A factory moves pallets between its stores and production lines on trains of carts, and a driver walks or rides every trip. It needs a driverless tow tractor that pulls these trains round fixed routes indoors. A person must also be able to stand on it and drive it by hand. Routes change often. The floor may be drilled at single points, but not slotted or painted with lines.

People share the aisles. The tractor must slow down and stop for them, and must also notice anything at its sides that carts 1,000 mm wide could catch in a bend. ISO 3691-4 applies.

The factory keeps its lead-acid batteries: 24 V, 570 Ah, 500 kg, 787 x 330 mm and 695 mm high, with a 175 A two-pole plug. They roll in from either side off a stand 200 mm high. Some heavier batteries weigh 907 kg.

Forty tractors a year come from a sheet-metal and welding shop with lathes. That number pays for no moulds or casting patterns, and large pieces don't fit the shop's tumbler.

| Need | Target or limit |
|---|---|
| Train | 5,440 kg, steady pull 1,070 N on the level |
| Pull that the coupling must bear | 4,000 N |
| Automatic speed, full train | at least 0.9 m/s |
| Hand-driven speed, no carts | at least 2.4 m/s |
| Work on one charge | 8 h, under way half the time |
| Stop from automatic speed, full train | within 1.4 m |
| Swept radius, turning alone | at most 2.1 m |
| Length, width, height | at most 2,500, 1,700, 1,700 mm |
| Mass with the 500 kg battery | at most 1,587 kg |
| Standing driver | 120 kg |
| Cart drawbar | eye for a 25 mm pin, 250 mm above the floor |

---

**What the train asks of one wheel**

The pull of 1,070 N is 2% of the train's weight. I estimate the tractor at 714 kg without its battery, so 1,214 kg with it, and its own rolling adds about 240 N. On a 254 mm wheel that makes 1,310 N x 0.127 m = 166 N m. At 1 m/s it is 1.3 kW.

I compare two layouts. Two driven rear wheels would steer by their speed difference, but they need two gearboxes, motors and brakes, just where the driver stands. An upright motor with its brake reaches 735 mm, and I want the deck at 350. So one front wheel drives and steers, and two plain wheels run at the rear. The wheelbase is 940 mm. With the front wheel at 90° the tractor turns about the middle of its rear axle and sweeps a radius of 1.86 m.

The battery lies crosswise. Lengthwise it would add 787 - 330 = 457 mm to a tractor that is already 2,219 mm long, and break the 2,500 limit. Crosswise it also rolls out to either side. Its length sets the frame's width of 813 mm.

**Drive and steering**

A bought 24 V, 1.86 kW motor stands on an 18:1 gearbox. It gives 175 N m at the wheel continuously and 500 N m at peak. At 77 rpm the tractor runs at 1.02 m/s, and with a weakened field it reaches 200 rpm, 2.66 m/s. The brake sits on the motor's shaft, where 23 N m become 23 x 18 / 0.127 = 3,260 N at the tyre. I estimate the tyre's grip at 3,660 N, so the braked wheel keeps rolling and holds its course. A stronger brake could lock it.

The whole module hangs in a bought slewing ring. Turning the wheel on the spot scrubs its 102 mm tread: about 0.5 x 7,320 N x 0.102 / 4 = 93 N m. The steering gives 150 N m, and 300 at peak. A toothed slewing ring would need its pinion at a close centre distance in a welded frame. A number 50 chain, 16 to 72 teeth, needs only slots for tension. At 300 N m it pulls 300 / 0.182 = 1,650 N, and such a chain breaks above 20 kN. At 60°/s the output is 157 W, from a 250 W gearmotor. The angle encoder is belted to the gearmotor's output shaft and can't see a broken chain, so the navigation computer compares its angle with a gyro.

**Knowing where it is**

Small magnets in drilled holes correct the position, and the gyro carries the heading between them. A driven wheel slips, so it is a poor ruler. A separate 127 mm measuring wheel trails from a swivel between the rear wheels, pressed down by two springs. It can rise 53 mm and never carries the tractor. In reverse and on the spot, the steered wheel's encoders measure instead.

**Frame, bay and coupling**

The frame is laser-cut S235 plate, 9.53 mm thick, welded, with 19.05 mm at the rear for the coupling. Laser cutting needs no tooling at forty a year. The cast-iron hubs can be turned from bar, so no piece needs a pattern or mould. Edges that hands meet are ground by 0.4 mm, because the large plates can't be tumbled. Cabinet, hood and console are bent sheet of 1.9 and 3.04 mm.

Five bought rollers carry the battery at 200 mm. With 907 kg, each of the two rails bears 4,450 N over 752 mm. At a roller slot 91.5 mm of height remain, and the stress is 31 MPa. A gate on each side hooks over four studs and comes off after a 40 mm lift. Its rubber pads leave the battery 1 mm a side.

The rear wheels turn on 25 mm pins of 42CrMo4. With the heavy battery and a driver I estimate 4 kN a wheel, which bends a pin to about 80 MPa even if it acts at one point. Each pin rises into an open fork and a keeper closes it, so no two bores have to line up in a welded frame.

The coupling pin spans two jaws whose middles lie 69 mm apart. At 4,000 N it sees 4,000 x 69 / 4 / 1,534 mm³ = 45 MPa. A spring cotter locks it.

**People in the aisle**

Three obstacle sensors watch a lane 550 mm to each side. They call for 0.5 m/s from 4 m ahead of the frame and for a stop from 2 m. The motor slows the loaded train at 0.5 m/s². With a delay of 0.15 s, it stops from 1.02 m/s in 0.15 + 1.04 = 1.19 m.

What they miss meets a sprung hoop of 3 mm polycarbonate, 0.6 m ahead of the frame. Two cords hold it back, and switches open when they go slack. A rigid steel bumper would give no stopping distance; the hoop yields about 0.51 m. From creep speed the brake needs 0.27 m. Polycarbonate wings reach 765 mm to each side for what the carts could catch, and a photocell sees each one bend.

**Power and leads**

The plug feeds a slow 175 A fuse, two contactors in series and the traction controller, all on an aluminium panel in the cabinet. The control boards sit in the hood above the battery. Motor and brake leads reach the swivel as slack loops with glands at both ends, so that turning doesn't work the terminals. The fork pocket lies above them. I estimate that the motor's loops pass it by only 4 mm, so their cut length has to be held and tried on the first tractor.

**Building and servicing it**

The frame is welded and painted first. Rear wheels, roller bed and coupling go in next, then the drive module and the steering drive, both from below. Measuring wheel, floor and power panel follow, and the cabinet is lowered over the drive. Console, bumpers and battery come after it, then the hatch and side doors. Through a door one can oil the chain and feel its slack.

**Check against the brief**

- Train of 5,440 kg: met by calculation with the 500 kg battery, 166 N m of 175. With the 907 kg battery it takes 176, just over the continuous rating; under way half the time, that heats the motor like 176 x √0.5 = 124.
- Coupling, 4,000 N: met, 45 MPa in the pin, where even S235 bears 225.
- Automatic speed: met, 1.02 m/s. By hand without carts: met straight ahead, 2.66 m/s; in bends the stop relay allows 1.02.
- Eight hours: just missed by estimate; to be tested. An average of 1.4 kW takes 11.2 of 13.7 kWh, or 82%, where lead-acid should stop at 80%. So the average must fall below 1.37 kW, or the factory allow a charge during the shift.
- Stopping: met by calculation, 1.19 m; to be tested loaded.
- Swept radius: met, 1.86 m.
- Size: met, 2,219 x 1,530 x 1,531 mm. From the deck the driver looks over the beacons.
- Mass: met by estimate, 1,214 kg.
- Driver of 120 kg: met; the floor bends about 1 mm, at about 80 MPa.
- Batteries of 500 kg: met, 787 x 330 x 695 mm in a space of 789 x 345 x 729. Those of 907 kg are hardly the same size, so the factory has to give theirs before the bay is settled.
- Stand and drawbar eye: met, rollers at 200 mm and a 25 mm pin at 250.
- Changing routes: not yet shown. The floor is only drilled, but the magnets' spacing has to be worked out from the gyro's drift.
- What the carts could catch in a bend: not met above 370 mm; below that, to be tested with the factory's carts. The wings reach 265 mm beyond a cart's side, but only from 65 to 370 mm above the floor. Before release, a safety scanner on each side must watch that strip from the floor to the top of the load; in narrow aisles it may stop the train more often.
- ISO 3691-4: not met with the present sensors; to be tested with safety scanners ahead and at the sides. The model doesn't have any of these scanners yet. Their places and fields have to be worked out. A level plane low enough for a lying person, 200 mm high, runs into the hoop, which stands from 60 to 365 mm above the floor. So the scanner ahead must look down over the hoop and still leave the 1.19 m for stopping. For those at the sides, the factory has to name the height of its loads.

Some weak spots stay open. The hoop alone can't stop a full train from 1 m/s, which takes 0.95 m on the brake; that case rests on the sensors. They are plain infrared ones, so before release a safety laser scanner of performance level d must share their stop zone and find a lying person past the hoop. It sees only one plane, so they still stop the train for what overhangs. Beyond 550 mm to the side only the wings detect anything, by touch, until the side scanners are fitted. Nothing watches the rear, so reverse works only by hand. With the full train, the motor's continuous power holds about 1.3 m/s by hand, not 2.66. A 907 kg battery brings the tractor to about 1,621 kg, above the 1,587 kg set for the lighter one; the factory has to say whether its floor takes that. The gearbox hangs 35 mm above the floor, lower than the frame's 50, and the measuring arms come down to 23. If the factory's sills or ramps touch the gearbox, it needs a smaller housing or a larger wheel.

design.py (build123d, millimetres) builds the pieces and their assembly, and ends with product, the parts list, where each made piece names the folder of its shop programs. Its other words: bodies: what moves as one, the first standing still; joins: how the copies of a body hold; joints: a tree, each at 0 in the pose drawn; after: joints that move first; holds_by: the pair that keeps a setting, or hand, or load; flexible: thin and springy; stops: copies that meet at the end of a range; couples: gears, screws, belts and cables; rolls: how it runs on the floor; springs: their two ends; cables: drawn only; order: each copy with the way it comes from, and how far; show: about six seconds of the product at work; comes_out: pulls right out; along: threaded on before the wire is fixed; bends: pressed aside as the other moves; carries: the load of its use; yearly: how many are made in a year; spec: the ratings, loads, sizes and flows of such a product; drives: what moves each axis; tools: tool points with their payload; unit: two parts of one bought reducer or screw; tolerances: datums, sizes and fits that matter, by piece. Part 1 of 5:

FILE: design.py
"""Compact 24 V tugger AGV: one steered drive wheel, two rear wheels, a measuring wheel, and a hitch for pallet trailers.

z is up, y = 0 is the front face of the frame, and the tractor drives toward -y.
"""
from functools import cache
from math import acos, asin, atan, cos, degrees, hypot, pi, radians, sin, tan

from build123d import *


def grid(du, dv, u=0, v=0):
    """Four points, du and dv to each side of (u, v)."""
    return [(u + a * du, v + b * dv) for a in (1, -1) for b in (1, -1)]


def polar(r, angle):
    return r * cos(radians(angle)), r * sin(radians(angle))


def circle_of(d, count, start=0, u=0, v=0):
    """Points on a bolt circle."""
    return [(u + a, v + b) for a, b in (polar(d / 2, start + 360 * k / count) for k in range(count))]


def shifted(points, u, v):
    return [(a + u, b + v) for a, b in points]


# ---------------------------------------------------------------- stock and standards
SIDES = (1, -1)
THIN, SHEET, STRIP, FLAT, MEDIUM, PLATE, THICK, HEAVY = 1.9, 3.04, 4.76, 6.35, 7.94, 9.53, 12.7, 19.05
BEND = {THIN: 2.5, SHEET: 3.5, STRIP: 6}  # inside radius for each thickness
CLEAR = {3: 3.4, 4: 4.5, 5: 5.5, 6: 6.6, 8: 9, 10: 11, 12: 13.5, 16: 17.5}  # ISO 273 clearance holes
PITCH = {3: 0.5, 4: 0.7, 5: 0.8, 6: 1, 8: 1.25, 10: 1.5, 12: 1.75, 16: 2}
CLINCH_HOLE, STANDOFF_HOLE = 8.7, 4.2
WASHER = {4: (4.3, 9, 0.8), 8: (8.4, 16, 1.6)}  # ISO 7089: bore, outside, thickness
DEVICE_HOLE, DEVICE_THREAD = 22.5, 22  # IEC 60947-5-1 panel devices
DEVICE_NOTCH, DEVICE_LUG = (3.2, 13), (3, 12.6, 1.6)  # that standard's key notch, and the lug in it: width, reach from the middle, depth
GROMMET_SMALL, GROMMET_MID, GROMMET_LARGE = 21, 28, 44  # holes; the bore is 6 less
GLAND_HOLE, GLAND_THREAD, GLAND_BORE = 20.5, 20, 14  # EN 62444 cable gland M20 x 1.5
LEAD_IN, TIGHT = 0.5, 0.03  # chamfer and undersize of the reamed holes that pins are pressed into
EDGE_BREAK = 0.4  # ground on the cut edges that a hand meets, where a piece is too large to tumble

# ---------------------------------------------------------------- frame
WIDTH, LENGTH, GROUND, FRAME_TOP = 813, 1465, 50, 378
HALF = WIDTH / 2
INNER, UNDER_TOP = HALF - PLATE, FRAME_TOP - PLATE
WELD_LAND = 5
BULKHEAD_Y, BULKHEAD_TOP = 605, 1255
BAY_FRONT, BAY_REAR, BAY_WALL_TOP, SILL = BULKHEAD_Y + PLATE, 1010, 917, 165
SILL_ROUND = 8
DECK_FRONT, DECK_REAR, DECK_TOP = BAY_REAR + PLATE, LENGTH - HEAVY, 350
UNDER_DECK = DECK_TOP - PLATE
DECK_OPENING = (-240, 240, 1050, 1340)
FLOOR_X, FLOOR_Y, MAT, TREAD, MAT_LEAD = 395, (1025, 1398), 4, 46, (90, 1290)
FLOOR_HOLES = grid(368, 157, 0, 1212)
CHEEK_X, BRIDGE_Z, BRIDGE_REAR = 256.5, 235, 1320
BRIDGE_TOP = BRIDGE_Z + PLATE
BACK_HALF, BACK_Y, BACK_TOP, BACK_TUBE, BACK_PANEL_Z = 267, 1424, 1503, 38.1, 1261
TUBE_WALL = 3
CLIP_AT, CLIP_DROP = (430, 212), 16
RISER_X, RISER_Y = 323, 551  # harness holes in the top plate
DUCT_X, DUCT_Z, DUCT_Y = -225, 140, 1062  # rear harness under the battery

# ---------------------------------------------------------------- battery bay
GUIDE, GUIDE_HALF, GUIDE_Z, GUIDE_LEAD = 25.4, 323, (480, 780), 30
BAY_MID = (BAY_FRONT + BAY_REAR) / 2
BATTERY_HALF, BATTERY_LONG, BATTERY_Z, BATTERY_HIGH, EAR_HIGH = 393.5, 330, 200, 642, 695  # 31 x 13 in tray
CELL_HIGH, POST_HIGH = 625, 650
POSTS = [(320, 95), (192, 118)]  # plus and minus, from the middle of the battery
BED_Y, BED_Z, BED_BOLTS = (620, 1006), (55, 150), grid(145, 31, 845, 102)
BED_HALF = INNER - THIN - HEAVY  # the bed goes in with room to spare, and shims take it up
RAIL_OFFSET, RAIL_Z = 157, (70, 185)
ROLLER_D, ROLLER_AXLE, ROLLER_X = 60, 17, [165 * k for k in range(-2, 3)]
ROLLER_Z = BATTERY_Z - ROLLER_D / 2
GATE_TOP, GATE_FLANGE, GATE_LIFT, GATE_PLAY = 560, 56, 40, 1  # a gate hooks over four studs and comes off after this lift
STUD, STUD_COLLAR, STUD_LONG, STUD_X, STUD_Z = 14, (26, 7), 16, 378, (240, 520)
STUD_HOLES = [(s * STUD_X, z) for s in SIDES for z in STUD_Z]
GATE_Y = (BAY_FRONT + STUD_COLLAR[1] + GATE_PLAY, BAY_REAR - STUD_COLLAR[1] - GATE_PLAY)
PAD, PAD_AT = (40, 200, 12), [(BAY_MID + s * 120, 430) for s in SIDES]  # rubber pads take up the battery's play
GATE_SWITCHES, GATE_SWITCH_GAP = [(s * 368, 178) for s in SIDES], 2  # each senses the foot of a seated gate
HANDLE_AT, HANDLE_HOLES = (795, 478), [(40, 8), (-40, 8)]
PLUG_X, PLUG_Y, PLUG_Z, PLUG_THICK, PLUG_PITCH = 345, 650, 957, 25, 29  # SB175 connector
PLUG_HOLES = [(PLUG_Y + 12, PLUG_Z), (PLUG_Y + 40, PLUG_Z)]
POLES = [(PLUG_X + PLUG_THICK / 2, PLUG_Z + s * PLUG_PITCH / 2) for s in (-1, 1)]

# ---------------------------------------------------------------- cabinet
CAB_HALF, CAB_Y, CAB_TOP, LEAN, CAB_FOOT = 384, 35, 1250, 3.3, 38
CAB_INNER = CAB_HALF - SHEET
CAB_BROW = CAB_Y + (CAB_TOP - FRAME_TOP) * tan(radians(LEAN))
CAB_HOLES = [(s * 364, y) for s in SIDES for y in (70, 300, 500)]  # screwed from under the top plate
BRACE_HOLES, BRACE_LAND = [(s * 340, 1205) for s in SIDES], 18  # the cabinet is screwed to the top of the bulkhead and braces it
FRONT = Plane((0, CAB_Y, FRAME_TOP), (1, 0, 0), (0, -cos(radians(LEAN)), sin(radians(LEAN))))  # v runs up the front
HATCH, LAP = (-207, 207, 13, 516), 26
HATCH_HOLES = grid(97, 238.5, 0, 264.5) + grid(194, 155, 0, 264.5)
DOOR = [(106, 394), (603, 394), (603, 899), (187, 899), (187, 603), (106, 603)]
DOOR_OPENING = [(u + a * LAP, v + b * LAP) for (u, v), (a, b) in zip(DOOR, [(1, 1), (-1, 1), (-1, -1), (1, -1), (1, -1), (1, -1)])]
DOOR_HOLES = [(240, 407), (470, 407), (590, 487), (590, 797), (470, 886), (240, 886), (200, 797), (119, 487)]
FORK_AT, FORK_TUBE, FORK_WALL = (184, 951), (165, 75), 5
SENSOR_X, WINDOW_V, WINDOW, LOW_SENSOR_V = 261, 628, (124, 92), 62
SENSOR, SENSOR_HOLES, TAB_HOLES = (110, 75, 62), [(20, -30), (-20, -30)], [(21, -24), (-21, -24)]
TAB_WIDE, TAB_DROP, TAB_LIFT, SHELF, SENSOR_IN, LOW_SENSOR_OUT = 63, 34, 6, 70, 17, 14
# Each obstacle sensor throws a flat fan, 80 degrees wide and 10 high. Its sectors are set to a lane 550 to each side of the middle: creep from 4 m ahead of the frame, stop from 2 m.
# The low fan is level: it passes 31 over the hoop, spans the lane from 0.64 m on, finds a lying person (200 high) from 4 to 3.1 m and meets the floor only at 5.1 m.
# The upper fans look 8 degrees down and meet the floor at 4.3 m; at 2 m the three cover all heights from 290 to 930.
SENSOR_TILT, LOW_SENSOR_TILT = LEAN + 8, LEAN  # from square to the leaning front
GRILLE_X, GRILLE_V = 187, 831
GRILLE_HOLE = 6.5
SOUNDER_Y, SOUNDER_Z = 128, 1208
SOUNDER_HOLES, SOUNDER_TOP_HOLES = [(44, 0), (-44, 0)], [(GRILLE_X + s * 42, 152) for s in SIDES]
CAB_STOPS = [(s * 313, 215) for s in SIDES]

# ---------------------------------------------------------------- hood and console
HOOD_REAR, HOOD_Z, HOOD_TOP, COVER_HALF = 886, 987, 1258, 397
GASKET, GASKET_WIDE, GASKET_GAP = 3, 10, 2  # the cover seats on the lugs and squeezes the foam by a third
HOOD_RIM = HOOD_REAR - GASKET_GAP
HOOD_LUG, COVER_HOLES = (28, 40), grid(367, 95, 0, 1122)
HOOD_PASS = [(s * 345, z) for s in SIDES for z in (1055, 1120)]
LAMP_AT, LAMP_HOLES, LAMP_FOOT = (802, 1224), [(32, 0), (-32, 0)], 11
HOOD_CLIP_AT = (650, LAMP_AT[1] + CLIP_DROP)
ANTENNA_AT = (-341, 840)  # on the hood's fixed top, beside the console, so that no lead hangs on the cover
CON_HALF, CON_FRONT, CON_KINK, CON_REAR, CON_TOP, CON_SLOPE = 298, 508, 639, 1000, 1385, 9.3
CON_WASHER, CON_SHOULDER = (6.4, 36, 2.5), (14, 3)  # a washer's shoulder passes through each side of the cover and seats on the base
CON_INNER, CON_BASE = CON_HALF - THIN, CON_HALF - CON_SHOULDER[1]  # the cover clears the base by 1.1 a side
CON_LOW = CON_TOP - (CON_REAR - CON_KINK) * tan(radians(CON_SLOPE))
DESK = Plane((0, CON_KINK, CON_TOP), (1, 0, 0), (0, sin(radians(CON_SLOPE)), cos(radians(CON_SLOPE))))  # v runs toward the driver
CON_HOLES, CON_PASS, CON_SIDE_HOLE = grid(230, 90, 0, 750), (0, 780), (532, 1311)
CON_REAR_HOLES = [(s * 150, 1280) for s in SIDES]
BEACONS, BEACON_D, BEACON_PARTS = [(s * 257, 549) for s in SIDES], 70, (67, 59, 20)
DESK_STOPS, KEY_AT, STICK_AT = [(s * 255, 42) for s in SIDES], (130, 185), (0, 282)
DESK_BUTTONS = [(-186, 62), (-146, 62)]  # reset and start
DISPLAY_AT, DISPLAY, KEYPAD_AT, KEYPAD = (0, 66), (240, 56), (-125, 185), (110, 100)
BEZEL = 12
GRIP_X, GRIP_V, GRIP_LONG, GRIP_HIGH, GRIP_D = 268, 195, 200, 43, 16  # 35 clear for the fingers

# ---------------------------------------------------------------- bumpers
PANE, BUMPER_HIGH, HOOP_Z, WING_Z = 3, 305, 213, 218
HOOP_FOOT, HOOP_CORNER, HOOP_SPLAY, HOOP_LEG, HOOP_START = 328, 392, 15, 85, 22
HOOP_KNEE, HOOP_REACH, HOOP_RADII = 207, 596, (800, 205)
# The hoop is a leaf spring: its knees are formed further than they sit, and its corners less. On its brackets alone it reaches 634; the stays draw it back 38 with 20 N,
# 11 N a cord, against the 5 N under which a cord switch opens. That stresses it to 10 MPa.
HOOP_FREE = (24, -24)  # degrees
HOOP_BOLT_X, HOOP_BOLT_V, HOOP_CLAMP = 350, 127, 54
FACE_PITCH, FACE_HOLE = 145, 7  # a second pane, as long as the tapes, keeps the hoop's front flat
FACE_HOLES = [(FACE_PITCH * (k - 1.5), s * HOOP_BOLT_V) for s in SIDES for k in range(4)]
TAPE, TAPE_LONG, TAPE_WIDE, WING_TAPE = 0.3, 480, 64, 76
WING_Y, WING_X, WING_ROUND, WING_CLAMP, WING_BOLT_V = 125, (437, 765), 35, 41, 113
WING_FOOT, WING_BOLT_Y, WING_FOOT_V, WING_BRACKET_HIGH = 15, 38, 77, 270
WING_FLANGE_X, WING_FLANGE_Y = 445, 116
EYE_Y, EYE, EYE_V, EYE_LENS_V = 82, (30, 190, 26), 82, 45
REFLECTOR_X, REFLECTOR = 668, (20, 30, 20)  #: width and height of its face, length of its foot
STAY_X, STAY_Z, STAY_PLATE, STAY_WINDOW, STAY_HOLES = 226, 215, 115, 60, grid(41, 41)
STAY_LINK, STAY_STUD = 78, 2 * PANE + 6.5

# ---------------------------------------------------------------- drive wheel and swivel
STEER_Y, STEER_RANGE = 300, 90
WHEEL_D, WHEEL_WIDE, RIM_D = 254, 102, 165.1  # 10 x 4 x 6.5 in press-on tyre
RIM_OVER = 0.08  # the hubs are turned over the tyres' nominal bore, so that the widest band still grips
HUB_D = RIM_D + RIM_OVER
AXLE_Z = WHEEL_D / 2
HUB_WEB, HUB_HOLLOW, HUB_PILOT, WHEEL_BOLTS = (-25, -5), 132, 50, circle_of(80, 5, 90)
SEAT_HALF, SEAT_BORE, SEAT_POCKET, TOP_BORE = 200, 270, 3, 350
SEAT_Z = UNDER_TOP - HEAVY
SEAT_HOLES = grid(175, 110) + grid(110, 175)
SEAT_DOWEL, SEAT_DOWELS, SEAT_DOWEL_PLAY = 10, [(160, 160), (-160, -160)], 0.3
RING_OUT, RING_BALLS, RING_IN, RING_HIGH, RING_STEP = 330, 270, 210, 36, 4
RING_TOP = SEAT_Z + SEAT_POCKET
RING_Z = RING_TOP - RING_HIGH - RING_STEP
RING_OUTER_HOLES, RING_INNER_HOLES = circle_of(305, 12, 15), circle_of(235, 12, 15)
CASE_TOP = RING_Z - MEDIUM
HELICAL, BEVEL, LAY_X, GEAR_Z = 3, 6, 90, (265.5, 283.5)
MOTOR_Z, MOTOR_D, MOTOR_HIGH, MOTOR_FLANGE = 380, 160, 300, 14
MOTOR_HOLES = circle_of(186, 6)
ARM_HOLES = MOTOR_HOLES[1:3]
LEAD_PITCH, TERMINAL_Y, TERMINAL_TOP = 38, -94, 285
TERMINALS, FIELD_PLUG = [(s * LEAD_PITCH, TERMINAL_Y) for s in SIDES], (0, TERMINAL_Y)
# The brake's 23 N m give 3,260 N at the tyre, which grips with 3,660 N at friction 0.5, so the wheel goes on rolling and steering. With 0.15 s of delay the loaded train
# stops on the motor's ramp (0.5 m/s2) in 1.19 m from 1.02 m/s, 0.2 m before the hoop reaches what the stop zone found. On the brake (0.65 m/s2) it needs 0.95 m, and
# 0.27 m from the creep speed of 0.5 m/s, within the 0.51 m that the hoop gives way. The manual speed of 2.66 m/s needs a driver on the mat with his hand on the joystick.
BRAKE_D, BRAKE_HIGH, BRAKE_HOLES = 150, 55, circle_of(132, 3, 30)  # size 12, with the lighter set of springs
MOTOR_KEY_LONG, MOTOR_KEYS = 14, [(7.5, GEAR_Z[0] - MOTOR_Z + 2), (6.5, MOTOR_HIGH + 5)]  # floor and lower end of the keyways for pinion and brake hub
TACHO_HOLES, TACHO_HIGH = [(36, 0), (-36, 0)], 36
BRAKE_Z, BRAKE_PLUG_Z, BRAKE_GLAND = MOTOR_Z + MOTOR_HIGH, 20, (-2 * LEAD_PITCH, -2 * LEAD_PITCH)
HOLDER_GLANDS = TERMINALS + [FIELD_PLUG, BRAKE_GLAND]
STOP_ARM, STOP_ARM_WIDE, STOP_ARM_Z = 208, 40, MOTOR_Z + MOTOR_FLANGE
STOP_Y, STOP_Z, STOP_TOP, STOP_X, BUFFER_X = STEER_Y - 53, 399, 418, (176, 215), 196
LIMIT_X, LIMIT_Y, LIMIT_GAP = 165, STEER_Y - 29, 2  # the arm comes under a switch at 93 degrees and meets a buffer at 95
CENTRE_Y, SWITCH_LAND = STEER_Y + 185, 15  # within 6 degrees of straight ahead it lies under a third switch, which allows the full manual speed
SWITCH_SPOTS = [(s * LIMIT_X, LIMIT_Y) for s in SIDES] + [(0, CENTRE_Y)]

# ---------------------------------------------------------------- steering drive
CHAIN_PITCH, CHAIN_ROLLER, BIG_TEETH, SMALL_TEETH = 15.875, 10.16, 72, 16  # ANSI 50 chain, 84 links
TOOTH_SEAT, TOOTH_HIGH = 5.2, 4.8
CHAIN_Z = CASE_TOP + MEDIUM / 2
PINION_X, PINION_HUB, PINION_HIGH, PINION_BORE, STEER_RATIO = -281, 48, 26, 22, 50
KEY, KEY_LONG, KEY_FLOOR, KEY_PLAY, PINION_SCREW_Z = 6, 22, 7.5, 0.3, 17  # DIN 6885 key
KEYWAY_TO = KEY_FLOOR + KEY + KEY_PLAY
END_WASHER, END_THREAD = (8.4, 35, 3), 19  # the sprocket sits on a washer that is screwed to the shaft's end, DIN 332 centre hole M8
MOTOR_PLATE, MOTOR_WINDOW = (-70, 70, -185, 105), (-60, 60, -146, 62)
MOTOR_PLATE_HOLES = grid(40, 125, 0, -40)
OIL_HOLE, OIL_HOLE_AT = 30, (41, -71)  # over the chain's run, to oil it and feel its slack from the side door
GEARMOTOR_HOLES, GEARMOTOR_PILOT, GEARMOTOR_HIGH = circle_of(85, 4, 45), 70, 320
ENCODER_HOLES, ENCODER_PILOT, ENCODER_SHAFT, ENCODER_PLUG = circle_of(48, 3), 36, 10, (46, 0, 30)  # 58 mm clamping flange
BELT_PITCH, BELT_WIDE, PULLEY_SCREW_Z = 5, 10, 17  # T5
ENCODER_TEETH, STEER_TEETH, SWIVEL_TEETH = 20, 30, 60
STEER_BELT, STEER_PULLEY_Z, BELT_TAKE_UP = 112.2, 332, 1.5

# ---------------------------------------------------------------- rear wheels and hitch
REAR_Y, REAR_X, REAR_D, REAR_RIM = 1240, 322, 178, 127
REAR_Z, REAR_HUB_D = REAR_D / 2, REAR_RIM + RIM_OVER
REAR_BEARING, MEASURING_BEARING = (25, 33.6, 52, 15), (15, 20.4, 32, 9)  # 6205 and 6002: bore, inner ring, outside, width
REAR_COLLAR, REAR_SLEEVE, MEASURING_SLEEVE, SLEEVE_EDGE = 4.4, (25.2, 33), (15.2, 20), 0.3
REAR_SHOULDER, MEASURING_SHOULDER = 3, 2
REAR_SEAT, MEASURING_SEAT = REAR_BEARING[2] - 0.01, MEASURING_BEARING[2] - 0.02  # tight on the outer rings; a rear tyre closes its hub's seats 0.02 more
TYRE_GRIP = 0.08  # the tyres' bands are so much under their nominal bore
PIN_START, PIN_LONG, PIN_SLOT, PIN_SLOT_DEEP = 243, 152, 5.2, 4
PIN_END, PIN_FORK, FORK_FLARE = (24.7, 17), 25.4, (4, 8)  # the pin bears at the top of the block's bore and of the cheek's fork, and needs no alignment
PIN_SLOT_AT = CHEEK_X - PIN_START - STRIP / 2
KEEPER_HOLES, KEEPER_LAND = [(REAR_Y + s * 29, REAR_Z - 23) for s in SIDES], 13
BLOCK_Y, BLOCK_BOLTS = (1108, 1290), [(1130, 91), (1130, 170)]
HITCH_Z, HITCH_PLATE, HITCH_HOLES, HITCH_GAP = 250, (180, 150), grid(63, 50), 50
JAW_WIDE, JAW_REACH, HITCH_PIN, HITCH_PIN_LONG = 70, 86, 25, 115
HITCH_COLLAR, HITCH_TIP, HITCH_GRIP, HITCH_HEAD = (38, 10), (17, 12), 28, 55
COTTER, COTTER_HOLE, COTTER_Z, COTTER_TRAVEL = 4, 4.5, -96, 70  # a spring cotter under the lower jaw locks the pin
HITCH_Y, JAW_TOP = LENGTH + HEAVY + JAW_REACH, HITCH_Z + HITCH_GAP / 2 + HEAVY

# ---------------------------------------------------------------- measuring wheel
CASTER_Y, CASTER_D, CASTER_HIGH = 1200, 150, 45
CASTER_HOLES, YOKE_HOLES = grid(62, 62), circle_of(120, 4, 45)
YOKE_TOP = BRIDGE_Z - CASTER_HIGH
YOKE_Z, YOKE_TAB, SWIVEL_STOP = YOKE_TOP - PLATE, (24, 102), (80, 110)
# The castor swings 168 degrees each way, so it trails in reverse too. In reverse and when turning on the spot, the steered wheel's encoders give the distance.
CASTER_RANGE = round(180 - degrees(asin(YOKE_TAB[0] / 2 / hypot(SWIVEL_STOP[0], PLATE / 2)) + atan(PLATE / 2 / SWIVEL_STOP[0])))
SWIVEL_PIN, SWIVEL_SPIGOT, SWIVEL_BORE, SWIVEL_PIN_LONG, FIN_NOTCH = 20, 16, 10, 90, 22  # the encoder's lead runs up the hollow pin
SWIVEL_PIN_SIZES = (SWIVEL_SPIGOT + 0.05, SWIVEL_PIN - 0.04)  # tight in the yoke, sliding in swivel and pulley
MEASURE_D, MEASURE_RIM, MEASURE_WIDE = 127, 102, 39
RIM_FLANGE, BOND, POLE_RING, POLE_SEAT = (108, 2), 0.1, (82, 99, 2), 1  # the tyre is bonded against a flange, the pole ring on a register
ARM_LONG, ARM_DROP, SPACER = 110, 15, 21
PIVOT_Z = MEASURE_D / 2 + ARM_LONG * sin(radians(ARM_DROP))
ARM_X, AXLE_END, AXLE_THREAD, AXLE_NIP = MEASURE_WIDE / 2 + SPACER, 30, 22, 0.3
BUSH_D, DOWEL, STOP_HOLE = 21, 8, 16
BUSH, BUSH_EDGE, BUSH_LONG, BUSH_SHOULDER = (15.08, BUSH_D + 0.05), 0.5, MEASURE_WIDE - 0.3, 24
WIRE, COIL_R, COILS, COIL_PITCH, SPRING_LEGS, SPRING_FREE = 2.5, 14, 3.75, 3, (36, 58), 50
STOP_PIN, ANCHOR_PIN = (-24, COIL_R + WIRE / 2 + DOWEL / 2), (-COIL_R - WIRE / 2 - DOWEL / 2, 50)  # along and across the arm
ARM_DIP = round(degrees(2 * asin((STOP_HOLE - DOWEL) / 4 / hypot(*STOP_PIN))), 1)
ARM_LIFT = 28  # the wheel rises 53, more than the frame's clearance, so nothing that passes under the frame brings the stop pin to the end of its slot
FIN_NOSE, FIN_FRONT, SWIVEL_STOP_Z = 40, 56, YOKE_Z + 2.5  # fin and stop clear the lifted tyre
READER_U, READER_HOLES = 64, grid(15, 15)
SWIVEL_BELT, SWIVEL_PULLEY_Z, SWIVEL_HUB, HAT_HIGH, HAT_HOLES = 146.5, 248, 36, 40, [(0, 59), (0, -59)]

# ---------------------------------------------------------------- electrics
POWER_PANEL, POWER_PANEL_HOLES = (-190, 300, 495, 880), grid(225, 175, 55, 687)
CONTROL_PANEL, CONTROL_PANEL_HOLES = (-310, 310, 1000, 1245), grid(296, 108, 0, 1122)
POWER_Y, CONTROL_Y = BULKHEAD_Y - PLATE, BAY_FRONT + FLAT
SOCKET, LEAD_U = 12, -10
# cased units: width, height, depth, flange, screw, screw holes, sockets (u, v, diameter)
CONTROLLER = (230, 180, 75, 8, 6, grid(105, 78), [(70, 55, 18), (70, -55, 18), (LEAD_U + LEAD_PITCH, 55, 18), (LEAD_U - LEAD_PITCH, 55, 18),
                                                 (-70, -25, 14), (LEAD_U - 2 * LEAD_PITCH, 20, 12), (-70, -55, 14), (LEAD_U, 55, 14), (70, 0, 14), (25, -55, 14)])
CONTACTOR = (96, 130, 85, 8, 6, [(38, 0), (-38, 0)], [(0, -45, 18), (0, 45, 18), (0, 0, 12)])
FUSE = (76, 130, 40, 8, 6, [(28, 0), (-28, 0)], [(0, 45, 18), (0, -45, 18), (0, 0, 12)])
JUNCTION = (210, 56, 28, 5, 5, [(97, 0), (-97, 0)], [(u, v, 14) for v in (13, -13) for u in (-66, -32, 2, 36)] + [(70, 0, 20)])
FUSE_BLOCK = (90, 70, 35, 4, 4, [(38, 0), (-38, 0)], [(u, v, 12) for u, v in grid(14, 18)])
CONVERTER = (160, 100, 38, 4, 4, grid(73, 40), [(-45, -25, 12), (-45, 25, 12), (0, 25, 12), (45, 25, 12), (45, -25, 12), (0, -25, 12)])
STOP_RELAY = (150, 90, 70, 4, 4, [(68, 0), (-68, 0)], [(u, v, 12) for v in (28, 0, -28) for u in range(-50, 51, 20)])
PRECHARGE = (100, 48, 26, 4, 4, [(43, 0), (-43, 0)], [(-20, 0, 10), (20, 0, 10)])
RADIO = (120, 80, 30, 4, 4, [(53, 0), (-53, 0)], [(-28, 18, 12), (-28, -18, 12), (28, 0, 10)])
GYRO = (90, 70, 40, 5, 5, grid(37, 26), [(0, 0, 14)])
POWER_UNITS = [(CONTROLLER, -40, 710), (CONTACTOR, 140, 745), (FUSE, 245, 765), (CONTACTOR, 140, 565)]
LINK_UNITS = [(FUSE_BLOCK, 10, 560), (PRECHARGE, -105, 560)]
CONTROL_UNITS = [(FUSE_BLOCK, 235, 1058), (CONVERTER, 90, 1058), (STOP_RELAY, -70, 1058), (RADIO, -215, 1058)]
LEAD_X, LEAD_Y, LEAD_Z, LOOP_Z = POWER_UNITS[0][1] + LEAD_U, 440, 826, (925, 880)  # where the motor's leads leave the frame
FIELD_LOOP_Z, BRAKE_LOOP_Z = (915, 865), (930, 865)  # at the frame and at the swivel: the loops swing clear under the fork tube and reach the far buffer
SHELF_GLANDS, GLAND_LAND = [(LEAD_X + k * LEAD_PITCH, LEAD_Y) for k in range(-2, 2)], 19
LEAD_SHELF_HOLES = [(LEAD_X - LEAD_PITCH / 2 + s * 50, LEAD_Z + 26) for s in SIDES]
SADDLE, SADDLE_Z, LANE = (39, 68, 12), (425, 745, 930), 11  # the harness rises through saddles in the cabinet's rear corners
TIE, TIE_HIGH, TIE_BORE = 20, 8, 7
SENSOR_RUN, SOUNDER_RUN_Y, LIMIT_RUN_Z, CORD_RUN_Z, CASTER_RUN_Z = (90, 1075), (340, 430), (472, 450), 245, 315  # where leads are tied to the walls
CAB_JUNCTION, BUMPER_JUNCTION, DECK_JUNCTION, GYRO_AT = (0, 1100), (210, 235), (130, 1066), (170, 1205)
BOARD, CARD, CARD_HOLES, CARD_LIFT = 1.6, (160, 100), grid(75, 45), 16  # Eurocard
CARD_X, CARD_Z = (195, 5, -195), 1180  # vehicle computer, navigation computer, steering board
CARD_SOCKETS = [(u, v) for v in (38, -38) for u in range(-60, 61, 20)]
STEER_PLUGS = {"supply": (-68, 22), "motor": (-65, -22), "bus": (68, 24), "encoder": (68, -4), "enable": (68, -28), "limits": (22, -41)}
PLUG_PEGS = {"supply": (8, 3.2), "motor": (10.9, -3.2)}  # Mega-Fit headers of four and six ways
MAGNET_Y, MAGNET_Z, TRAY, TRAY_POCKET, TRAY_ROUND, TRAY_THREAD = 564, GROUND + 24, (390, 60, 24), (352, 44, 20), 7, 16
TRAY_HOLES, MAGNET_BRACKET_HOLES = grid(186, 18), [(s * 100, MAGNET_Z + 45) for s in SIDES]
HALL_BOARD, HALL_HOLES, HALL_LIFT, HALL_PLUG = (340, 38), [(u, v) for u in (-135, 15, 135) for v in (-14, 14)], 12, (161, 0)
HALL_COUNT, HALL_PITCH = 11, 30


# ================================================================ modelling aids
def facing(point, way):
    """A place whose z points along way; on an upright face its y points up."""
    return Plane(point, (1, 0, 0) if abs(way[2]) > 0.9 else Vector(0, 0, 1).cross(Vector(way)), way).location


def patch(u0, u1, v0, v1, r=0, mode=Mode.ADD):
    """A rectangle in the open sketch."""
    with Locations(((u0 + u1) / 2, (v0 + v1) / 2)):
        if r:
            RectangleRounded(abs(u1 - u0), abs(v1 - v0), r, mode=mode)
        else:
            Rectangle(abs(u1 - u0), abs(v1 - v0), mode=mode)


def holes(d, points):
    """Round holes in the open sketch."""
    with Locations(*points):
        Circle(d / 2, mode=Mode.SUBTRACT)


def block(x0, x1, y0, y1, z0, z1, mode=Mode.ADD):
    with Locations(((x0 + x1) / 2, (y0 + y1) / 2, (z0 + z1) / 2)):
        Box(abs(x1 - x0), abs(y1 - y0), abs(z1 - z0), mode=mode)


def bosses(d, points, start, end, plane=Plane.XY, mode=Mode.ADD):
    """Cylinders on the open part, from start to end along the plane's normal."""
    with Locations(*[plane.location * Pos(u, v, (start + end) / 2) for u, v in points]):
        Cylinder(d / 2, abs(end - start), mode=mode)


def drill(d, points, start, end, plane=Plane.XY):
    bosses(d, points, start, end, plane, Mode.SUBTRACT)


def lead_in(part, d, point):
    """Chamfers the mouth of a hole of the open part."""
    chamfer(part.edges().filter_by(GeomType.CIRCLE).filter_by(lambda edge: abs(2 * edge.radius - d) < 0.01 and (edge.arc_center - Vector(point)).length < 0.01), LEAD_IN)


def flats_of(part, thick):
    """The plane faces of a sheet part that are wider than it is thick."""
    return part.faces().filter_by(GeomType.PLANE).filter_by(lambda face: 2 * face.area > thick * face.outer_wire().length)


def rims(part, thick):
    """The cut edges round the flats of an open sheet part: outline and windows, without round holes and bend lines."""
    borders = {face: set(face.edges()) for face in part.faces()}
    normals = lambda edge: [face.normal_at(edge @ 0.5) for face, edges in borders.items() if edge in edges]
    return flats_of(part, thick).edges().filter_by(lambda edge: not edge.is_closed and abs(Vector.dot(*normals(edge))) < 0.5)


def break_edges(edges, size):
    """Chamfers these edges of the open part; size 0 leaves the blank as it is cut."""
    if size:
        chamfer(edges, size)


def section(points):
    """Half of a round piece, as (radius, height) points, ready to revolve about z."""
    with BuildSketch(Plane.XZ) as half:
        Polygon(*points, align=None)
    return half.sketch


def rounded(points, r):
    """A polygon with all its corners rounded."""
    with BuildSketch() as shape:
        Polygon(*points, align=None)
        fillet(shape.vertices(), r)
    return shape.sketch


def bent(points, thick, radii):
    """Section of a bent sheet. The points follow one face; the sheet lies to their left, or right if thick is negative."""
    face = [Vector(*p) for p in points]
    ways = [(b - a).normalized() for a, b in zip(face, face[1:])]
    left = [Vector(-w.Y, w.X) for w in ways]
    back = [p + (m + n) * (thick / (1 + m.dot(n))) for p, m, n in zip(face, [left[0], *left], [*left, left[-1]])]
    with BuildSketch() as shape:
        Polygon(*face, *back[::-1], align=None)
        for k, r in enumerate(radii, 1):
            inside, outside = (back[k], face[k]) if ways[k - 1].cross(ways[k]).Z * thick > 0 else (face[k], back[k])
            fillet(shape.vertices().sort_by_distance(inside)[0], r)
            fillet(shape.vertices().sort_by_distance(outside)[0], r + abs(thick))
    return shape.sketch


def pitch_radius(teeth):
    return CHAIN_PITCH / 2 / sin(pi / teeth)


def sprocket_outline(teeth):
    """Roller seats on the pitch circle, with flanks struck from the neighbouring seats."""
    seats = [Vector(*polar(pitch_radius(teeth), 360 * k / teeth)) for k in range(teeth)]
    flank = CHAIN_PITCH - TOOTH_SEAT
    rise = asin(TOOTH_HIGH / flank)
    edges = []
    for before, a, b in zip(seats[-1:] + seats, seats, seats[1:] + seats[:1]):
        along, out = (b - a).normalized(), (a + b).normalized()
        up = [b + (out * sin(t) - along * cos(t)) * flank for t in (0, rise / 2, rise)]
        down = [a + (out * sin(t) + along * cos(t)) * flank for t in (rise, rise / 2, 0)]
        seat = [a + (before - a).normalized() * TOOTH_SEAT, a - a.normalized() * TOOTH_SEAT, up[0]]
        edges += [Edge.make_three_point_arc(*seat), Edge.make_three_point_arc(*up), Edge.make_line(up[2], down[0]), Edge.make_three_point_arc(*down)]
    return Face(Wire(edges))


def wrap(r0, r1, distance):
    """The area inside a band round two wheels, the second at distance along -x."""
    angle = degrees(acos((r0 - r1) / distance))
    a, b = polar(r0, 180 - angle), shifted([polar(r1, 180 - angle)], -distance, 0)[0]
    with BuildSketch() as shape:
        with BuildLine():
            ThreePointArc((a[0], -a[1]), (r0, 0), a)
            Line(a, b)
            ThreePointArc(b, (-distance - r1, 0), (b[0], -b[1]))
            Line((b[0], -b[1]), (a[0], -a[1]))
        make_face()
    return shape.sketch


def unit_holes(unit, u, v):
    return shifted(unit[5], u, v)


def on_arm(u, v, lift=0):
    """A point of the measuring arm, as (y, z) from the swivel's axis and the floor."""
    c, s = polar(1, lift - ARM_DROP)
    return u * c - v * s, PIVOT_Z + u * s + v * c


# ================================================================ frame
def make_front_plate(edge_break=EDGE_BREAK):
    with BuildPart() as part:
        with BuildSketch(Plane.XZ):
            patch(-HALF, HALF, GROUND, UNDER_TOP)
            holes(8, grid(HOOP_BOLT_X, HOOP_BOLT_V, 0, HOOP_Z))
            for s in SIDES:
                holes(STAY_WINDOW, [(s * STAY_X, STAY_Z)])
                holes(6, shifted(STAY_HOLES, s * STAY_X, STAY_Z))
        extrude(amount=-PLATE)
        break_edges(rims(part, PLATE), edge_break)
    return part.part


def make_side_plate(edge_break=EDGE_BREAK):
    with BuildPart() as part:
        with BuildSketch(Plane.YZ) as side:
            Polygon((PLATE, GROUND), (LENGTH, GROUND), (LENGTH, DECK_TOP), (BAY_REAR, DECK_TOP), (BAY_REAR, SILL), (BAY_FRONT, SILL), (BAY_FRONT, UNDER_TOP), (PLATE, UNDER_TOP), align=None)
            fillet(side.vertices().group_by(Axis.Y)[1], SILL_ROUND)
            holes(CLEAR[10], BED_BOLTS + BLOCK_BOLTS)
            holes(CLEAR[8], [CLIP_AT])
            holes(8, [(WING_BOLT_Y, WING_Z + s * WING_FOOT_V) for s in SIDES])
            holes(16, [(EYE_Y, WING_Z)])
        extrude(amount=PLATE)
        break_edges(rims(part, PLATE), edge_break)
    return part.part


def make_top_plate(edge_break=EDGE_BREAK):
    with BuildPart() as part:
        with BuildSketch():
            patch(WELD_LAND - HALF, HALF - WELD_LAND, WELD_LAND, BULKHEAD_Y)
            holes(7.5, CAB_HOLES)
            holes(GROMMET_MID, [(s * RISER_X, RISER_Y) for s in SIDES])
            holes(TOP_BORE, [(0, STEER_Y)])
            holes(CLEAR[12], shifted(SEAT_HOLES, 0, STEER_Y))
            first, second = shifted(SEAT_DOWELS, 0, STEER_Y)  # a hole and a slot for the ring seat's dowels
            holes(SEAT_DOWEL + SEAT_DOWEL_PLAY, [first])
            with Locations(second):
                SlotCenterToCenter(3, SEAT_DOWEL + SEAT_DOWEL_PLAY, rotation=45, mode=Mode.SUBTRACT)
            with Locations((PINION_X, STEER_Y)):
                patch(*MOTOR_WINDOW, 12, Mode.SUBTRACT)
                with Locations(*MOTOR_PLATE_HOLES):  # slots that tension the chain
                    SlotCenterToCenter(12, 9.6, mode=Mode.SUBTRACT)
        extrude(amount=PLATE)
        break_edges(part.faces().sort_by(Axis.Z)[-1].outer_wire().edges(), edge_break)
    return part.part


def make_bulkhead(edge_break=EDGE_BREAK):
    with BuildPart() as part:
        with BuildSketch(Plane.XZ):
            patch(-INNER, INNER, GROUND, UNDER_TOP)
            patch(-HALF, HALF, UNDER_TOP, BULKHEAD_TOP)
            holes(GROMMET_SMALL, POLES)
            holes(GROMMET_MID, [(DUCT_X, DUCT_Z)])
            holes(GROMMET_LARGE, HOOD_PASS)
            holes(STUD + 0.3, STUD_HOLES)
            holes(12, GATE_SWITCHES)
            holes(10, BRACE_HOLES)
            holes(8, POWER_PANEL_HOLES)
            holes(6, CONTROL_PANEL_HOLES + MAGNET_BRACKET_HOLES)
            holes(5, unit_holes(JUNCTION, *CAB_JUNCTION) + unit_holes(JUNCTION, *BUMPER_JUNCTION))
        extrude(amount=-PLATE)
        break_edges(rims(part, PLATE), edge_break)
    return part.part


def make_bay_wall(edge_break=EDGE_BREAK):
    with BuildPart() as part:
        with BuildSketch(Plane.XZ) as wall:
            patch(-INNER, INNER, GROUND, DECK_TOP)
            patch(-HALF, HALF, DECK_TOP, BAY_WALL_TOP)
            fillet(wall.vertices().group_by(Axis.Y)[-1], 15)
            holes(STUD + 0.3, STUD_HOLES)
            holes(GROMMET_MID, [(DUCT_X, DUCT_Z)])
        extrude(amount=-PLATE)
        break_edges(rims(part, PLATE), edge_break)
    return part.part


def make_rear_plate(edge_break=EDGE_BREAK):
    with BuildPart() as part:
        with BuildSketch(Plane.XZ):
            patch(-INNER, INNER, GROUND, DECK_TOP)
            holes(16, shifted(HITCH_HOLES, 0, HITCH_Z))
        extrude(amount=-HEAVY)
        break_edges(rims(part, HEAVY), edge_break)
    return part.part


def make_wheel_cheek(edge_break=EDGE_BREAK):
    """The wheel's pin is lifted into its fork from below."""
    r, (flare, flare_high) = PIN_FORK / 2, FORK_FLARE
    crown = REAR_Z + REAR_BEARING[0] / 2 - r
    with BuildPart() as part:
        with BuildSketch(Plane.YZ):
            patch(DECK_FRONT, DECK_REAR, GROUND, UNDER_DECK)
            holes(PIN_FORK, [(REAR_Y, crown)])
            Polygon(*shifted([(-r - flare, GROUND), (r + flare, GROUND), (r, GROUND + flare_high), (r, crown), (-r, crown), (-r, GROUND + flare_high)], REAR_Y, 0), align=None, mode=Mode.SUBTRACT)
            holes(8, KEEPER_HOLES)
        extrude(amount=PLATE)
        break_edges(rims(part, PLATE).group_by(Axis.Z)[0], edge_break)
    return part.part


def make_bridge():
    with BuildPart() as part:
        with BuildSketch():
            patch(-CHEEK_X, CHEEK_X, DECK_FRONT, BRIDGE_REAR)
            holes(30, [(0, CASTER_Y)])
            holes(GROMMET_MID, [(DUCT_X, DUCT_Y)])
            holes(CLEAR[8], shifted(CASTER_HOLES, 0, CASTER_Y))
            holes(6, shifted(HAT_HOLES, -SWIVEL_BELT, CASTER_Y))
            holes(5, unit_holes(JUNCTION, *DECK_JUNCTION) + unit_holes(GYRO, *GYRO_AT))
        extrude(amount=PLATE)
    return part.part


def make_swivel_stop():
    with BuildPart() as part:
        with BuildSketch(Plane.YZ) as lug:
            patch(*SWIVEL_STOP, SWIVEL_STOP_Z - BRIDGE_Z, 0)
            fillet(lug.vertices().group_by(Axis.Y)[0], 2)
        extrude(amount=PLATE / 2, both=True)
    return part.part


def make_deck_plate():
    with BuildPart() as part:
        with BuildSketch():
            patch(-INNER, INNER, DECK_FRONT, DECK_REAR)
            patch(*DECK_OPENING, 20, Mode.SUBTRACT)
            holes(8, FLOOR_HOLES)
            holes(12, [(s * (BACK_HALF - BACK_TUBE / 2), BACK_Y) for s in SIDES])  # vents of the backrest
        extrude(amount=PLATE)
    return part.part


def make_floor_plate(edge_break=EDGE_BREAK):
    with BuildPart() as part:
        with BuildSketch():
            patch(-FLOOR_X, FLOOR_X, *FLOOR_Y, 10)
            holes(CLEAR[8], FLOOR_HOLES)
            holes(16, [MAT_LEAD])
        extrude(amount=STRIP)
        break_edges(rims(part, STRIP).group_by(Axis.Z)[-1], edge_break)
    return part.part


def make_deck_mat():
    with BuildPart() as part:
        with BuildSketch():
            patch(-FLOOR_X, FLOOR_X, *FLOOR_Y, 10)
            holes(22, FLOOR_HOLES)
        extrude(amount=MAT)
        bosses(10, [MAT_LEAD], 0, -14)
        spots = [(i + j, TREAD * i, sum(FLOOR_Y) / 2 + TREAD * (j + 0.5)) for i in range(-8, 9) for j in range(-4, 4)]
        lozenge = Solid.extrude(Face(Wire.make_polygon([(-18, 0), (0, -5), (18, 0), (0, 5)])), (0, 0, 1.5))
        add([Pos(x, y, MAT) * Rot(0, 0, 45 + 90 * k) * lozenge for k, x, y in spots if min(hypot(x - u, y - v) for u, v in FLOOR_HOLES) > 30], clean=False)  # diamond tread
    return part.part


def square_tube(size):
    with BuildSketch() as shape:
        RectangleRounded(size, size, TUBE_WALL + 1)
        RectangleRounded(size - 2 * TUBE_WALL, size - 2 * TUBE_WALL, 1, mode=Mode.SUBTRACT)
    return shape.sketch


def make_backrest_post():
    long = BACK_TOP - BACK_TUBE / 2 - DECK_TOP
    with BuildPart() as part:
        extrude(square_tube(BACK_TUBE), amount=long + BACK_TUBE)
        split(bisect_by=Plane((0, 0, long), z_dir=(-1, 0, 1)), keep=Keep.BOTTOM)
    return part.part


def make_backrest_rail():
    half = BACK_HALF - BACK_TUBE / 2
    with BuildPart() as part:
        extrude(Plane.YZ * square_tube(BACK_TUBE), amount=half + BACK_TUBE, both=True)
        for s in SIDES:
            split(bisect_by=Plane((s * half, 0, 0), z_dir=(s, 0, -1)), keep=Keep.BOTTOM)
    return part.part


def make_backrest_panel(edge_break=EDGE_BREAK):
    with BuildPart() as part:
        with BuildSketch(Plane.XZ):
            patch(BACK_TUBE - BACK_HALF, BACK_HALF - BACK_TUBE, BACK_PANEL_Z, BACK_TOP - BACK_TUBE)
        extrude(amount=-SHEET)
        break_edges(rims(part, SHEET).group_by(Axis.Z)[0], edge_break)
    return part.part


def make_steering_stop():
    with BuildPart() as part:
        with BuildSketch(Plane.XZ):
            patch(*STOP_X, FRAME_TOP, STOP_TOP)
            holes(8, [(BUFFER_X, STOP_Z)])
        extrude(amount=PLATE / 2, both=True)
    return part.part


def make_limit_tab():
    with BuildPart() as part:
        with BuildSketch():
            patch(LIMIT_X - SWITCH_LAND, STOP_X[1] + WELD_LAND, STOP_Y - PLATE - WELD_LAND, LIMIT_Y + SWITCH_LAND, 5)
            holes(12, [(LIMIT_X, LIMIT_Y)])
        extrude(amount=PLATE / 2, both=True)
    return part.part


def make_centre_tab():
    """Stands out from the bulkhead and holds the straight-ahead switch over the stop arm."""
    with BuildPart() as part:
        with BuildSketch() as tab:
            patch(-STOP_ARM_WIDE / 2, STOP_ARM_WIDE / 2, -SWITCH_LAND, BULKHEAD_Y - CENTRE_Y)
            fillet(tab.vertices().group_by(Axis.Y)[0], 5)
            holes(12, [(0, 0)])
        extrude(amount=PLATE)
    return part.part


# ================================================================ battery bay
def make_battery_guide():
    """The battery runs along its +y face."""
    with BuildPart() as part:
        extrude(Plane.YZ * square_tube(GUIDE), amount=GUIDE_HALF + GUIDE, both=True)
        for s in SIDES:
            split(bisect_by=Plane((s * GUIDE_HALF, 0, 0), z_dir=(s * sin(radians(GUIDE_LEAD)), cos(radians(GUIDE_LEAD)), 0)), keep=Keep.BOTTOM)
    return part.part


def make_bed_end(edge_break=EDGE_BREAK):
    with BuildPart() as part:
        with BuildSketch(Plane.YZ):
            patch(*BED_Y, *BED_Z, 4)
            holes(10, BED_BOLTS)
        extrude(amount=HEAVY)
        break_edges(rims(part, HEAVY), edge_break)
    return part.part


def make_bed_shim():
    with BuildPart() as part:
        with BuildSketch(Plane.YZ):
            patch(BED_Y[0] + 4, BED_Y[1] - 4, BED_Z[0], BED_Z[1] - 4, 4)
            holes(CLEAR[12], BED_BOLTS)
        extrude(amount=THIN)
    return part.part


def make_bed_rail(edge_break=EDGE_BREAK):
    with BuildPart() as part:
        with BuildSketch(Plane.XZ):
            patch(-BED_HALF, BED_HALF, *RAIL_Z)
            holes(GROMMET_MID, [(DUCT_X, DUCT_Z)])
            with Locations(*[(x, ROLLER_Z + 20.2) for x in ROLLER_X]):
                SlotCenterToCenter(40, ROLLER_AXLE + 0.4, rotation=90, mode=Mode.SUBTRACT)
        extrude(amount=PLATE / 2, both=True)
        break_edges(rims(part, PLATE).filter_by(Axis.X), edge_break)
    return part.part

def make_battery_roller():
    with BuildPart() as part:
        bosses(ROLLER_D, [(0, 0)], 7 - RAIL_OFFSET, RAIL_OFFSET - 7, Plane.XZ)
        chamfer(part.edges().filter_by(GeomType.CIRCLE), 2)
        bosses(25, [(0, 0)], 6 - RAIL_OFFSET, RAIL_OFFSET - 6, Plane.XZ)
        bosses(ROLLER_AXLE, [(0, 0)], -RAIL_OFFSET - 7, RAIL_OFFSET + 7, Plane.XZ)
    return part.part


def make_battery_gate(edge_break=EDGE_BREAK):
    """Its flanges stand on the sill, and their slots hook over the studs."""
    (front, rear), edge, r = GATE_Y, -GATE_FLANGE, STUD / 2 + GATE_PLAY
    x = STUD_X - HALF
    with BuildPart() as part:
        with BuildSketch(Plane.XY.offset(SILL)):
            add(bent([(edge, front), (STRIP, front), (STRIP, rear), (edge, rear)], STRIP, [BEND[STRIP]] * 2))
        extrude(amount=GATE_TOP - SILL)
        with BuildSketch(Plane.YZ):
            add(rounded([(646, 180), (705, 180), (705, 262), (920, 262), (920, 296), (646, 296)], 6))
            with Locations((835, 228)):
                Circle(13)
        extrude(amount=STRIP, mode=Mode.SUBTRACT)
        drill(4, shifted(HANDLE_HOLES, *HANDLE_AT), 0, STRIP, Plane.YZ)
        with BuildSketch(Plane.XZ):
            for z in STUD_Z:
                with Locations((x, z - GATE_LIFT / 2)):
                    SlotCenterToCenter(GATE_LIFT, 2 * r, rotation=90)
                Polygon(*shifted([(x, -r), (x, r), (x - r - 3, r), (edge, r + 7), (edge, -r - 3), (x - r - 3, -r)], 0, z - GATE_LIFT), align=None)
        extrude(amount=-BAY_REAR, mode=Mode.SUBTRACT)
        break_edges(rims(part, STRIP), edge_break)
    return part.part


def make_gate_stud():
    """Its spigot is plug welded in the wall."""
    r, (collar, high) = STUD / 2, STUD_COLLAR
    with BuildPart() as part:
        revolve(section([(0, -PLATE), (r - 2, -PLATE), (r, 2 - PLATE), (r, 0), (collar / 2, 0), (collar / 2, high), (r, high), (r, STUD_LONG - 1.5), (r - 1.5, STUD_LONG), (0, STUD_LONG)]), Axis.Z)
    return part.part


def make_gate_pad():
    with BuildPart() as part:
        with BuildSketch():
            Rectangle(*PAD[:2])
        extrude(amount=PAD[2], taper=15)
    return part.part


def make_gate_handle():
    with BuildPart() as part:
        with BuildSketch():
            RectangleRounded(116, 42, 6)
            holes(CLEAR[4], HANDLE_HOLES)
        extrude(amount=3.4)
        bosses(15, [(-8, 9)], -45, 45, Plane.YZ)
        with BuildLine(Plane.XY.offset(9)) as bail:
            FilletPolyline((-40, -8), (-62, -8), (-62, -88), (62, -88), (62, -8), (40, -8), radius=14)
        with BuildSketch(Plane(bail.line @ 0, z_dir=bail.line % 0)):
            Circle(4.5)
        sweep(path=bail.line)
    return part.part


def make_battery_tray():
    with BuildPart() as part:
        block(-BATTERY_HALF, BATTERY_HALF, -BATTERY_LONG / 2, BATTERY_LONG / 2, 0, BATTERY_HIGH)
        block(5 - BATTERY_HALF, BATTERY_HALF - 5, 5 - BATTERY_LONG / 2, BATTERY_LONG / 2 - 5, 5, BATTERY_HIGH, Mode.SUBTRACT)
        with BuildSketch(Plane.YZ.offset(BATTERY_HALF - 5), Plane.YZ.offset(-BATTERY_HALF)):  # lifting ears
            patch(-85, 70, BATTERY_HIGH - 30, EAR_HIGH, 14)
        extrude(amount=5)
        with BuildSketch(Plane.YZ):
            with Locations((-12, BATTERY_HIGH + 6)):
                SlotOverall(46, 28, rotation=90)
        extrude(amount=BATTERY_HALF, both=True, mode=Mode.SUBTRACT)
    return part.part


def make_battery_cells():
    cells = [(128 * (i - 2.5), 80 * j) for i in range(6) for j in SIDES]
    with BuildPart() as part:
        block(5 - BATTERY_HALF, BATTERY_HALF - 5, 5 - BATTERY_LONG / 2, BATTERY_LONG / 2 - 5, 5, CELL_HIGH - 8)
        with Locations(*[(x, y, CELL_HIGH - 4) for x, y in cells]):
            Box(122, 152, 8)
        bosses(34, shifted(cells, 0, -25), CELL_HIGH, CELL_HIGH + 18)  # vent caps
        with Locations(*[(128 * i, y, CELL_HIGH + 5) for i in range(-2, 3) for y in (45 + 90 * (i % 2), -45)]):  # cell links
            Box(70, 22, 10)
        bosses(24, POSTS, CELL_HIGH, POST_HIGH)
    return part.part


def make_plug_bracket():
    with BuildPart() as part:
        with BuildSketch(Plane.YZ) as lug:
            patch(PLUG_Y - 8, PLUG_Y + 62, PLUG_Z - 25, HOOD_Z)
            fillet(lug.vertices().group_by(Axis.Y)[0], 6)
            holes(6, PLUG_HOLES)
        extrude(amount=PLATE)
    return part.part


def make_truck_plug():
    with BuildPart() as part:
        with BuildSketch(Plane.YZ):
            patch(PLUG_Y, PLUG_Y + 79, PLUG_Z - 27.5, PLUG_Z + 27.5, 3)
            holes(CLEAR[6], PLUG_HOLES)
        extrude(amount=PLUG_THICK)
        block(PLUG_THICK / 2, PLUG_THICK, PLUG_Y + 53, PLUG_Y + 79, PLUG_Z - 28, PLUG_Z + 28, Mode.SUBTRACT)
    return part.part


def make_battery_plug():
    with BuildPart() as part:
        with BuildSketch(Plane.YZ):
            patch(PLUG_Y + 53, PLUG_Y + 132, PLUG_Z - 27.5, PLUG_Z + 27.5, 3)
        extrude(amount=PLUG_THICK)
        block(0, PLUG_THICK / 2, PLUG_Y + 53, PLUG_Y + 79, PLUG_Z - 28, PLUG_Z + 28, Mode.SUBTRACT)
        block(PLUG_THICK - 1.5, PLUG_THICK, PLUG_Y + 85, PLUG_Y + 120, PLUG_Z - 3, PLUG_Z + 3, Mode.SUBTRACT)
    return part.part


# ================================================================ cabinet
def make_cabinet_skin(edge_break=EDGE_BREAK):
    """Front and top in one sheet."""
    foot = FRONT.from_local_coords((0, 0.2))
    with BuildPart() as part:
        with BuildSketch(Plane.YZ):
            add(bent([(foot.Y, foot.Z), (CAB_BROW, CAB_TOP), (BULKHEAD_Y, CAB_TOP)], -SHEET, [BEND[SHEET]]))
        extrude(amount=CAB_HALF, both=True)
        with BuildSketch(FRONT):
            patch(HATCH[0] + LAP, HATCH[1] - LAP, HATCH[2] + LAP, HATCH[3] - LAP, 8)
            for s in SIDES:
                patch(s * SENSOR_X - WINDOW[0] / 2, s * SENSOR_X + WINDOW[0] / 2, WINDOW_V, WINDOW_V + WINDOW[1], 3)
        extrude(amount=5, both=True, mode=Mode.SUBTRACT)
        drill(CLINCH_HOLE, HATCH_HOLES + [p for s in SIDES for p in shifted(TAB_HOLES, s * SENSOR_X, WINDOW_V + TAB_LIFT)], -5, 5, FRONT)
        drill(GRILLE_HOLE, shifted([(0, 0)] + circle_of(28, 6) + circle_of(56, 12), GRILLE_X, GRILLE_V), -5, 5, FRONT)
        drill(DEVICE_HOLE, CAB_STOPS, CAB_TOP - 5, CAB_TOP + 5)
        drill(CLEAR[6], SOUNDER_TOP_HOLES, CAB_TOP - 5, CAB_TOP + 5)
        inside = part.faces().sort_by(SortBy.AREA)[-4:].filter_by(lambda face: face.normal_at().Y > face.normal_at().Z)
        seams = [edge for face in inside for edge in face.outer_wire().edges()]
        mouths = part.edges().filter_by(FRONT).filter_by(GeomType.CIRCLE).filter_by(lambda edge: abs(2 * edge.radius - GRILLE_HOLE) < 0.01).group_by(Axis(FRONT.origin, FRONT.z_dir))[-1]
        break_edges([edge for edge in rims(part, SHEET) if edge not in seams] + mouths, edge_break)
    return part.part


def make_right_cabinet_side(edge_break=EDGE_BREAK):
    knee, under = FRAME_TOP + 12, CAB_TOP - SHEET
    front = lambda z: CAB_Y + SHEET / cos(radians(LEAN)) + (z - FRAME_TOP) * tan(radians(LEAN))
    with BuildPart() as part:
        with BuildSketch(Plane.XZ.offset(-front(knee))):
            add(bent([(CAB_HALF - CAB_FOOT, FRAME_TOP), (CAB_HALF, FRAME_TOP), (CAB_HALF, knee)], SHEET, [BEND[SHEET]]))
        extrude(amount=front(knee) - BULKHEAD_Y)
        with BuildSketch(Plane.YZ.offset(CAB_INNER)) as wall:
            Polygon((front(knee), knee), (BULKHEAD_Y, knee), (BULKHEAD_Y, under), (front(under), under), align=None)
            fillet(wall.vertices().sort_by_distance((front(under), under))[0], BEND[SHEET] + 0.5)
            add(rounded(DOOR_OPENING, 8), mode=Mode.SUBTRACT)
            with Locations(FORK_AT):
                RectangleRounded(FORK_TUBE[0] - 2 * FORK_WALL, FORK_TUBE[1] - 2 * FORK_WALL, FORK_WALL, mode=Mode.SUBTRACT)
            holes(CLINCH_HOLE, DOOR_HOLES)
        extrude(amount=SHEET)
        drill(CLINCH_HOLE, CAB_HOLES[:3], FRAME_TOP, FRAME_TOP + SHEET)
        break_edges([edge for face in part.faces().sort_by(SortBy.AREA)[-2:] for opening in face.inner_wires() for edge in opening.edges() if not edge.is_closed], edge_break)
    return part.part


def make_left_cabinet_side(edge_break=EDGE_BREAK):
    with BuildPart() as part:
        add(mirror(make_right_cabinet_side(edge_break), Plane.YZ, mode=Mode.PRIVATE))
    return part.part


def make_cabinet_lug():
    """Fills a rear top corner of the cabinet."""
    x, z = BRACE_HOLES[0]
    with BuildPart() as part:
        with BuildSketch(Plane.XZ) as lug:
            patch(-BRACE_LAND, CAB_INNER - x, -BRACE_LAND, CAB_TOP - SHEET - z)
            fillet(lug.vertices().sort_by_distance((-BRACE_LAND, -BRACE_LAND))[0], BRACE_LAND - 3)
            holes(8, [(0, 0)])
        extrude(amount=MEDIUM / 2, both=True)
    return part.part


def make_fork_tube():
    """With the battery out, one fork goes through it and the other under the hood."""
    with BuildPart() as part:
        with BuildSketch(Plane.YZ):
            RectangleRounded(*FORK_TUBE, 2 * FORK_WALL)
            RectangleRounded(FORK_TUBE[0] - 2 * FORK_WALL, FORK_TUBE[1] - 2 * FORK_WALL, FORK_WALL, mode=Mode.SUBTRACT)
        extrude(amount=CAB_INNER, both=True)
    return part.part


def make_hatch(edge_break=EDGE_BREAK):
    with BuildPart() as part:
        with BuildSketch():
            patch(*HATCH, 4)
            patch(-SENSOR[0] / 2 - 1, SENSOR[0] / 2 + 1, LOW_SENSOR_V - 1.5, LOW_SENSOR_V + SENSOR[1] + 2.5, 2, Mode.SUBTRACT)
            holes(7.5, HATCH_HOLES)
        extrude(amount=THIN)
        break_edges(rims(part, THIN), edge_break)
    return part.part


def make_side_door(edge_break=EDGE_BREAK):
    with BuildPart() as part:
        with BuildSketch(Plane.YZ):
            add(rounded(DOOR, 4))
            holes(7.5, DOOR_HOLES)
        extrude(amount=THIN)
        break_edges(rims(part, THIN), edge_break)
    return part.part


SENSOR_SEAT = Pos(0, 0, THIN) * Rot(SENSOR_TILT, 0, 0) * Pos(0, 0, -SENSOR_IN)


def make_sensor_bracket():
    """Its shelf passes through the window; its tab is screwed on from outside."""
    with BuildPart() as part:
        with BuildSketch(Plane.YZ):
            add(bent(shifted([(-TAB_DROP, 0), (0, 0), polar(SHELF, SENSOR_TILT - 90)], 0, THIN), -THIN, [BEND[THIN]]))
        extrude(amount=TAB_WIDE / 2, both=True)
        drill(CLEAR[6], TAB_HOLES, 0, THIN)
        drill(CLEAR[4], SENSOR_HOLES, 0, THIN, Plane(SENSOR_SEAT * Plane.XZ.location))
    return part.part


def make_hatch_shelf():
    with BuildPart() as part:
        with BuildSketch(Plane.YZ):
            add(bent([(-20, 0), (0, 0), polar(36, LOW_SENSOR_TILT - 90)], -THIN, [BEND[THIN]]))
        extrude(amount=TAB_WIDE / 2, both=True)
        drill(CLEAR[4], shifted(SENSOR_HOLES, 0, LOW_SENSOR_OUT), 0, THIN, Plane(Rot(LOW_SENSOR_TILT, 0, 0) * Plane.XZ.location))
    return part.part


def make_obstacle_sensor():
    """Stands on y = 0 and looks along z."""
    wide, high, deep = SENSOR
    with BuildPart() as part:
        with BuildSketch():
            patch(-wide / 2, wide / 2, 0, high, 3)
        extrude(amount=-deep)
        with BuildSketch():  # sending and receiving lenses
            patch(-44, 44, 12, 48, 2)
            patch(-44, 44, 54, 64, 2)
        extrude(amount=-3, mode=Mode.SUBTRACT)
        bosses(14, [(0, high / 2)], -deep, -deep - SOCKET)
        drill(4, SENSOR_HOLES, 0, -10, Plane.XZ)
    return part.part
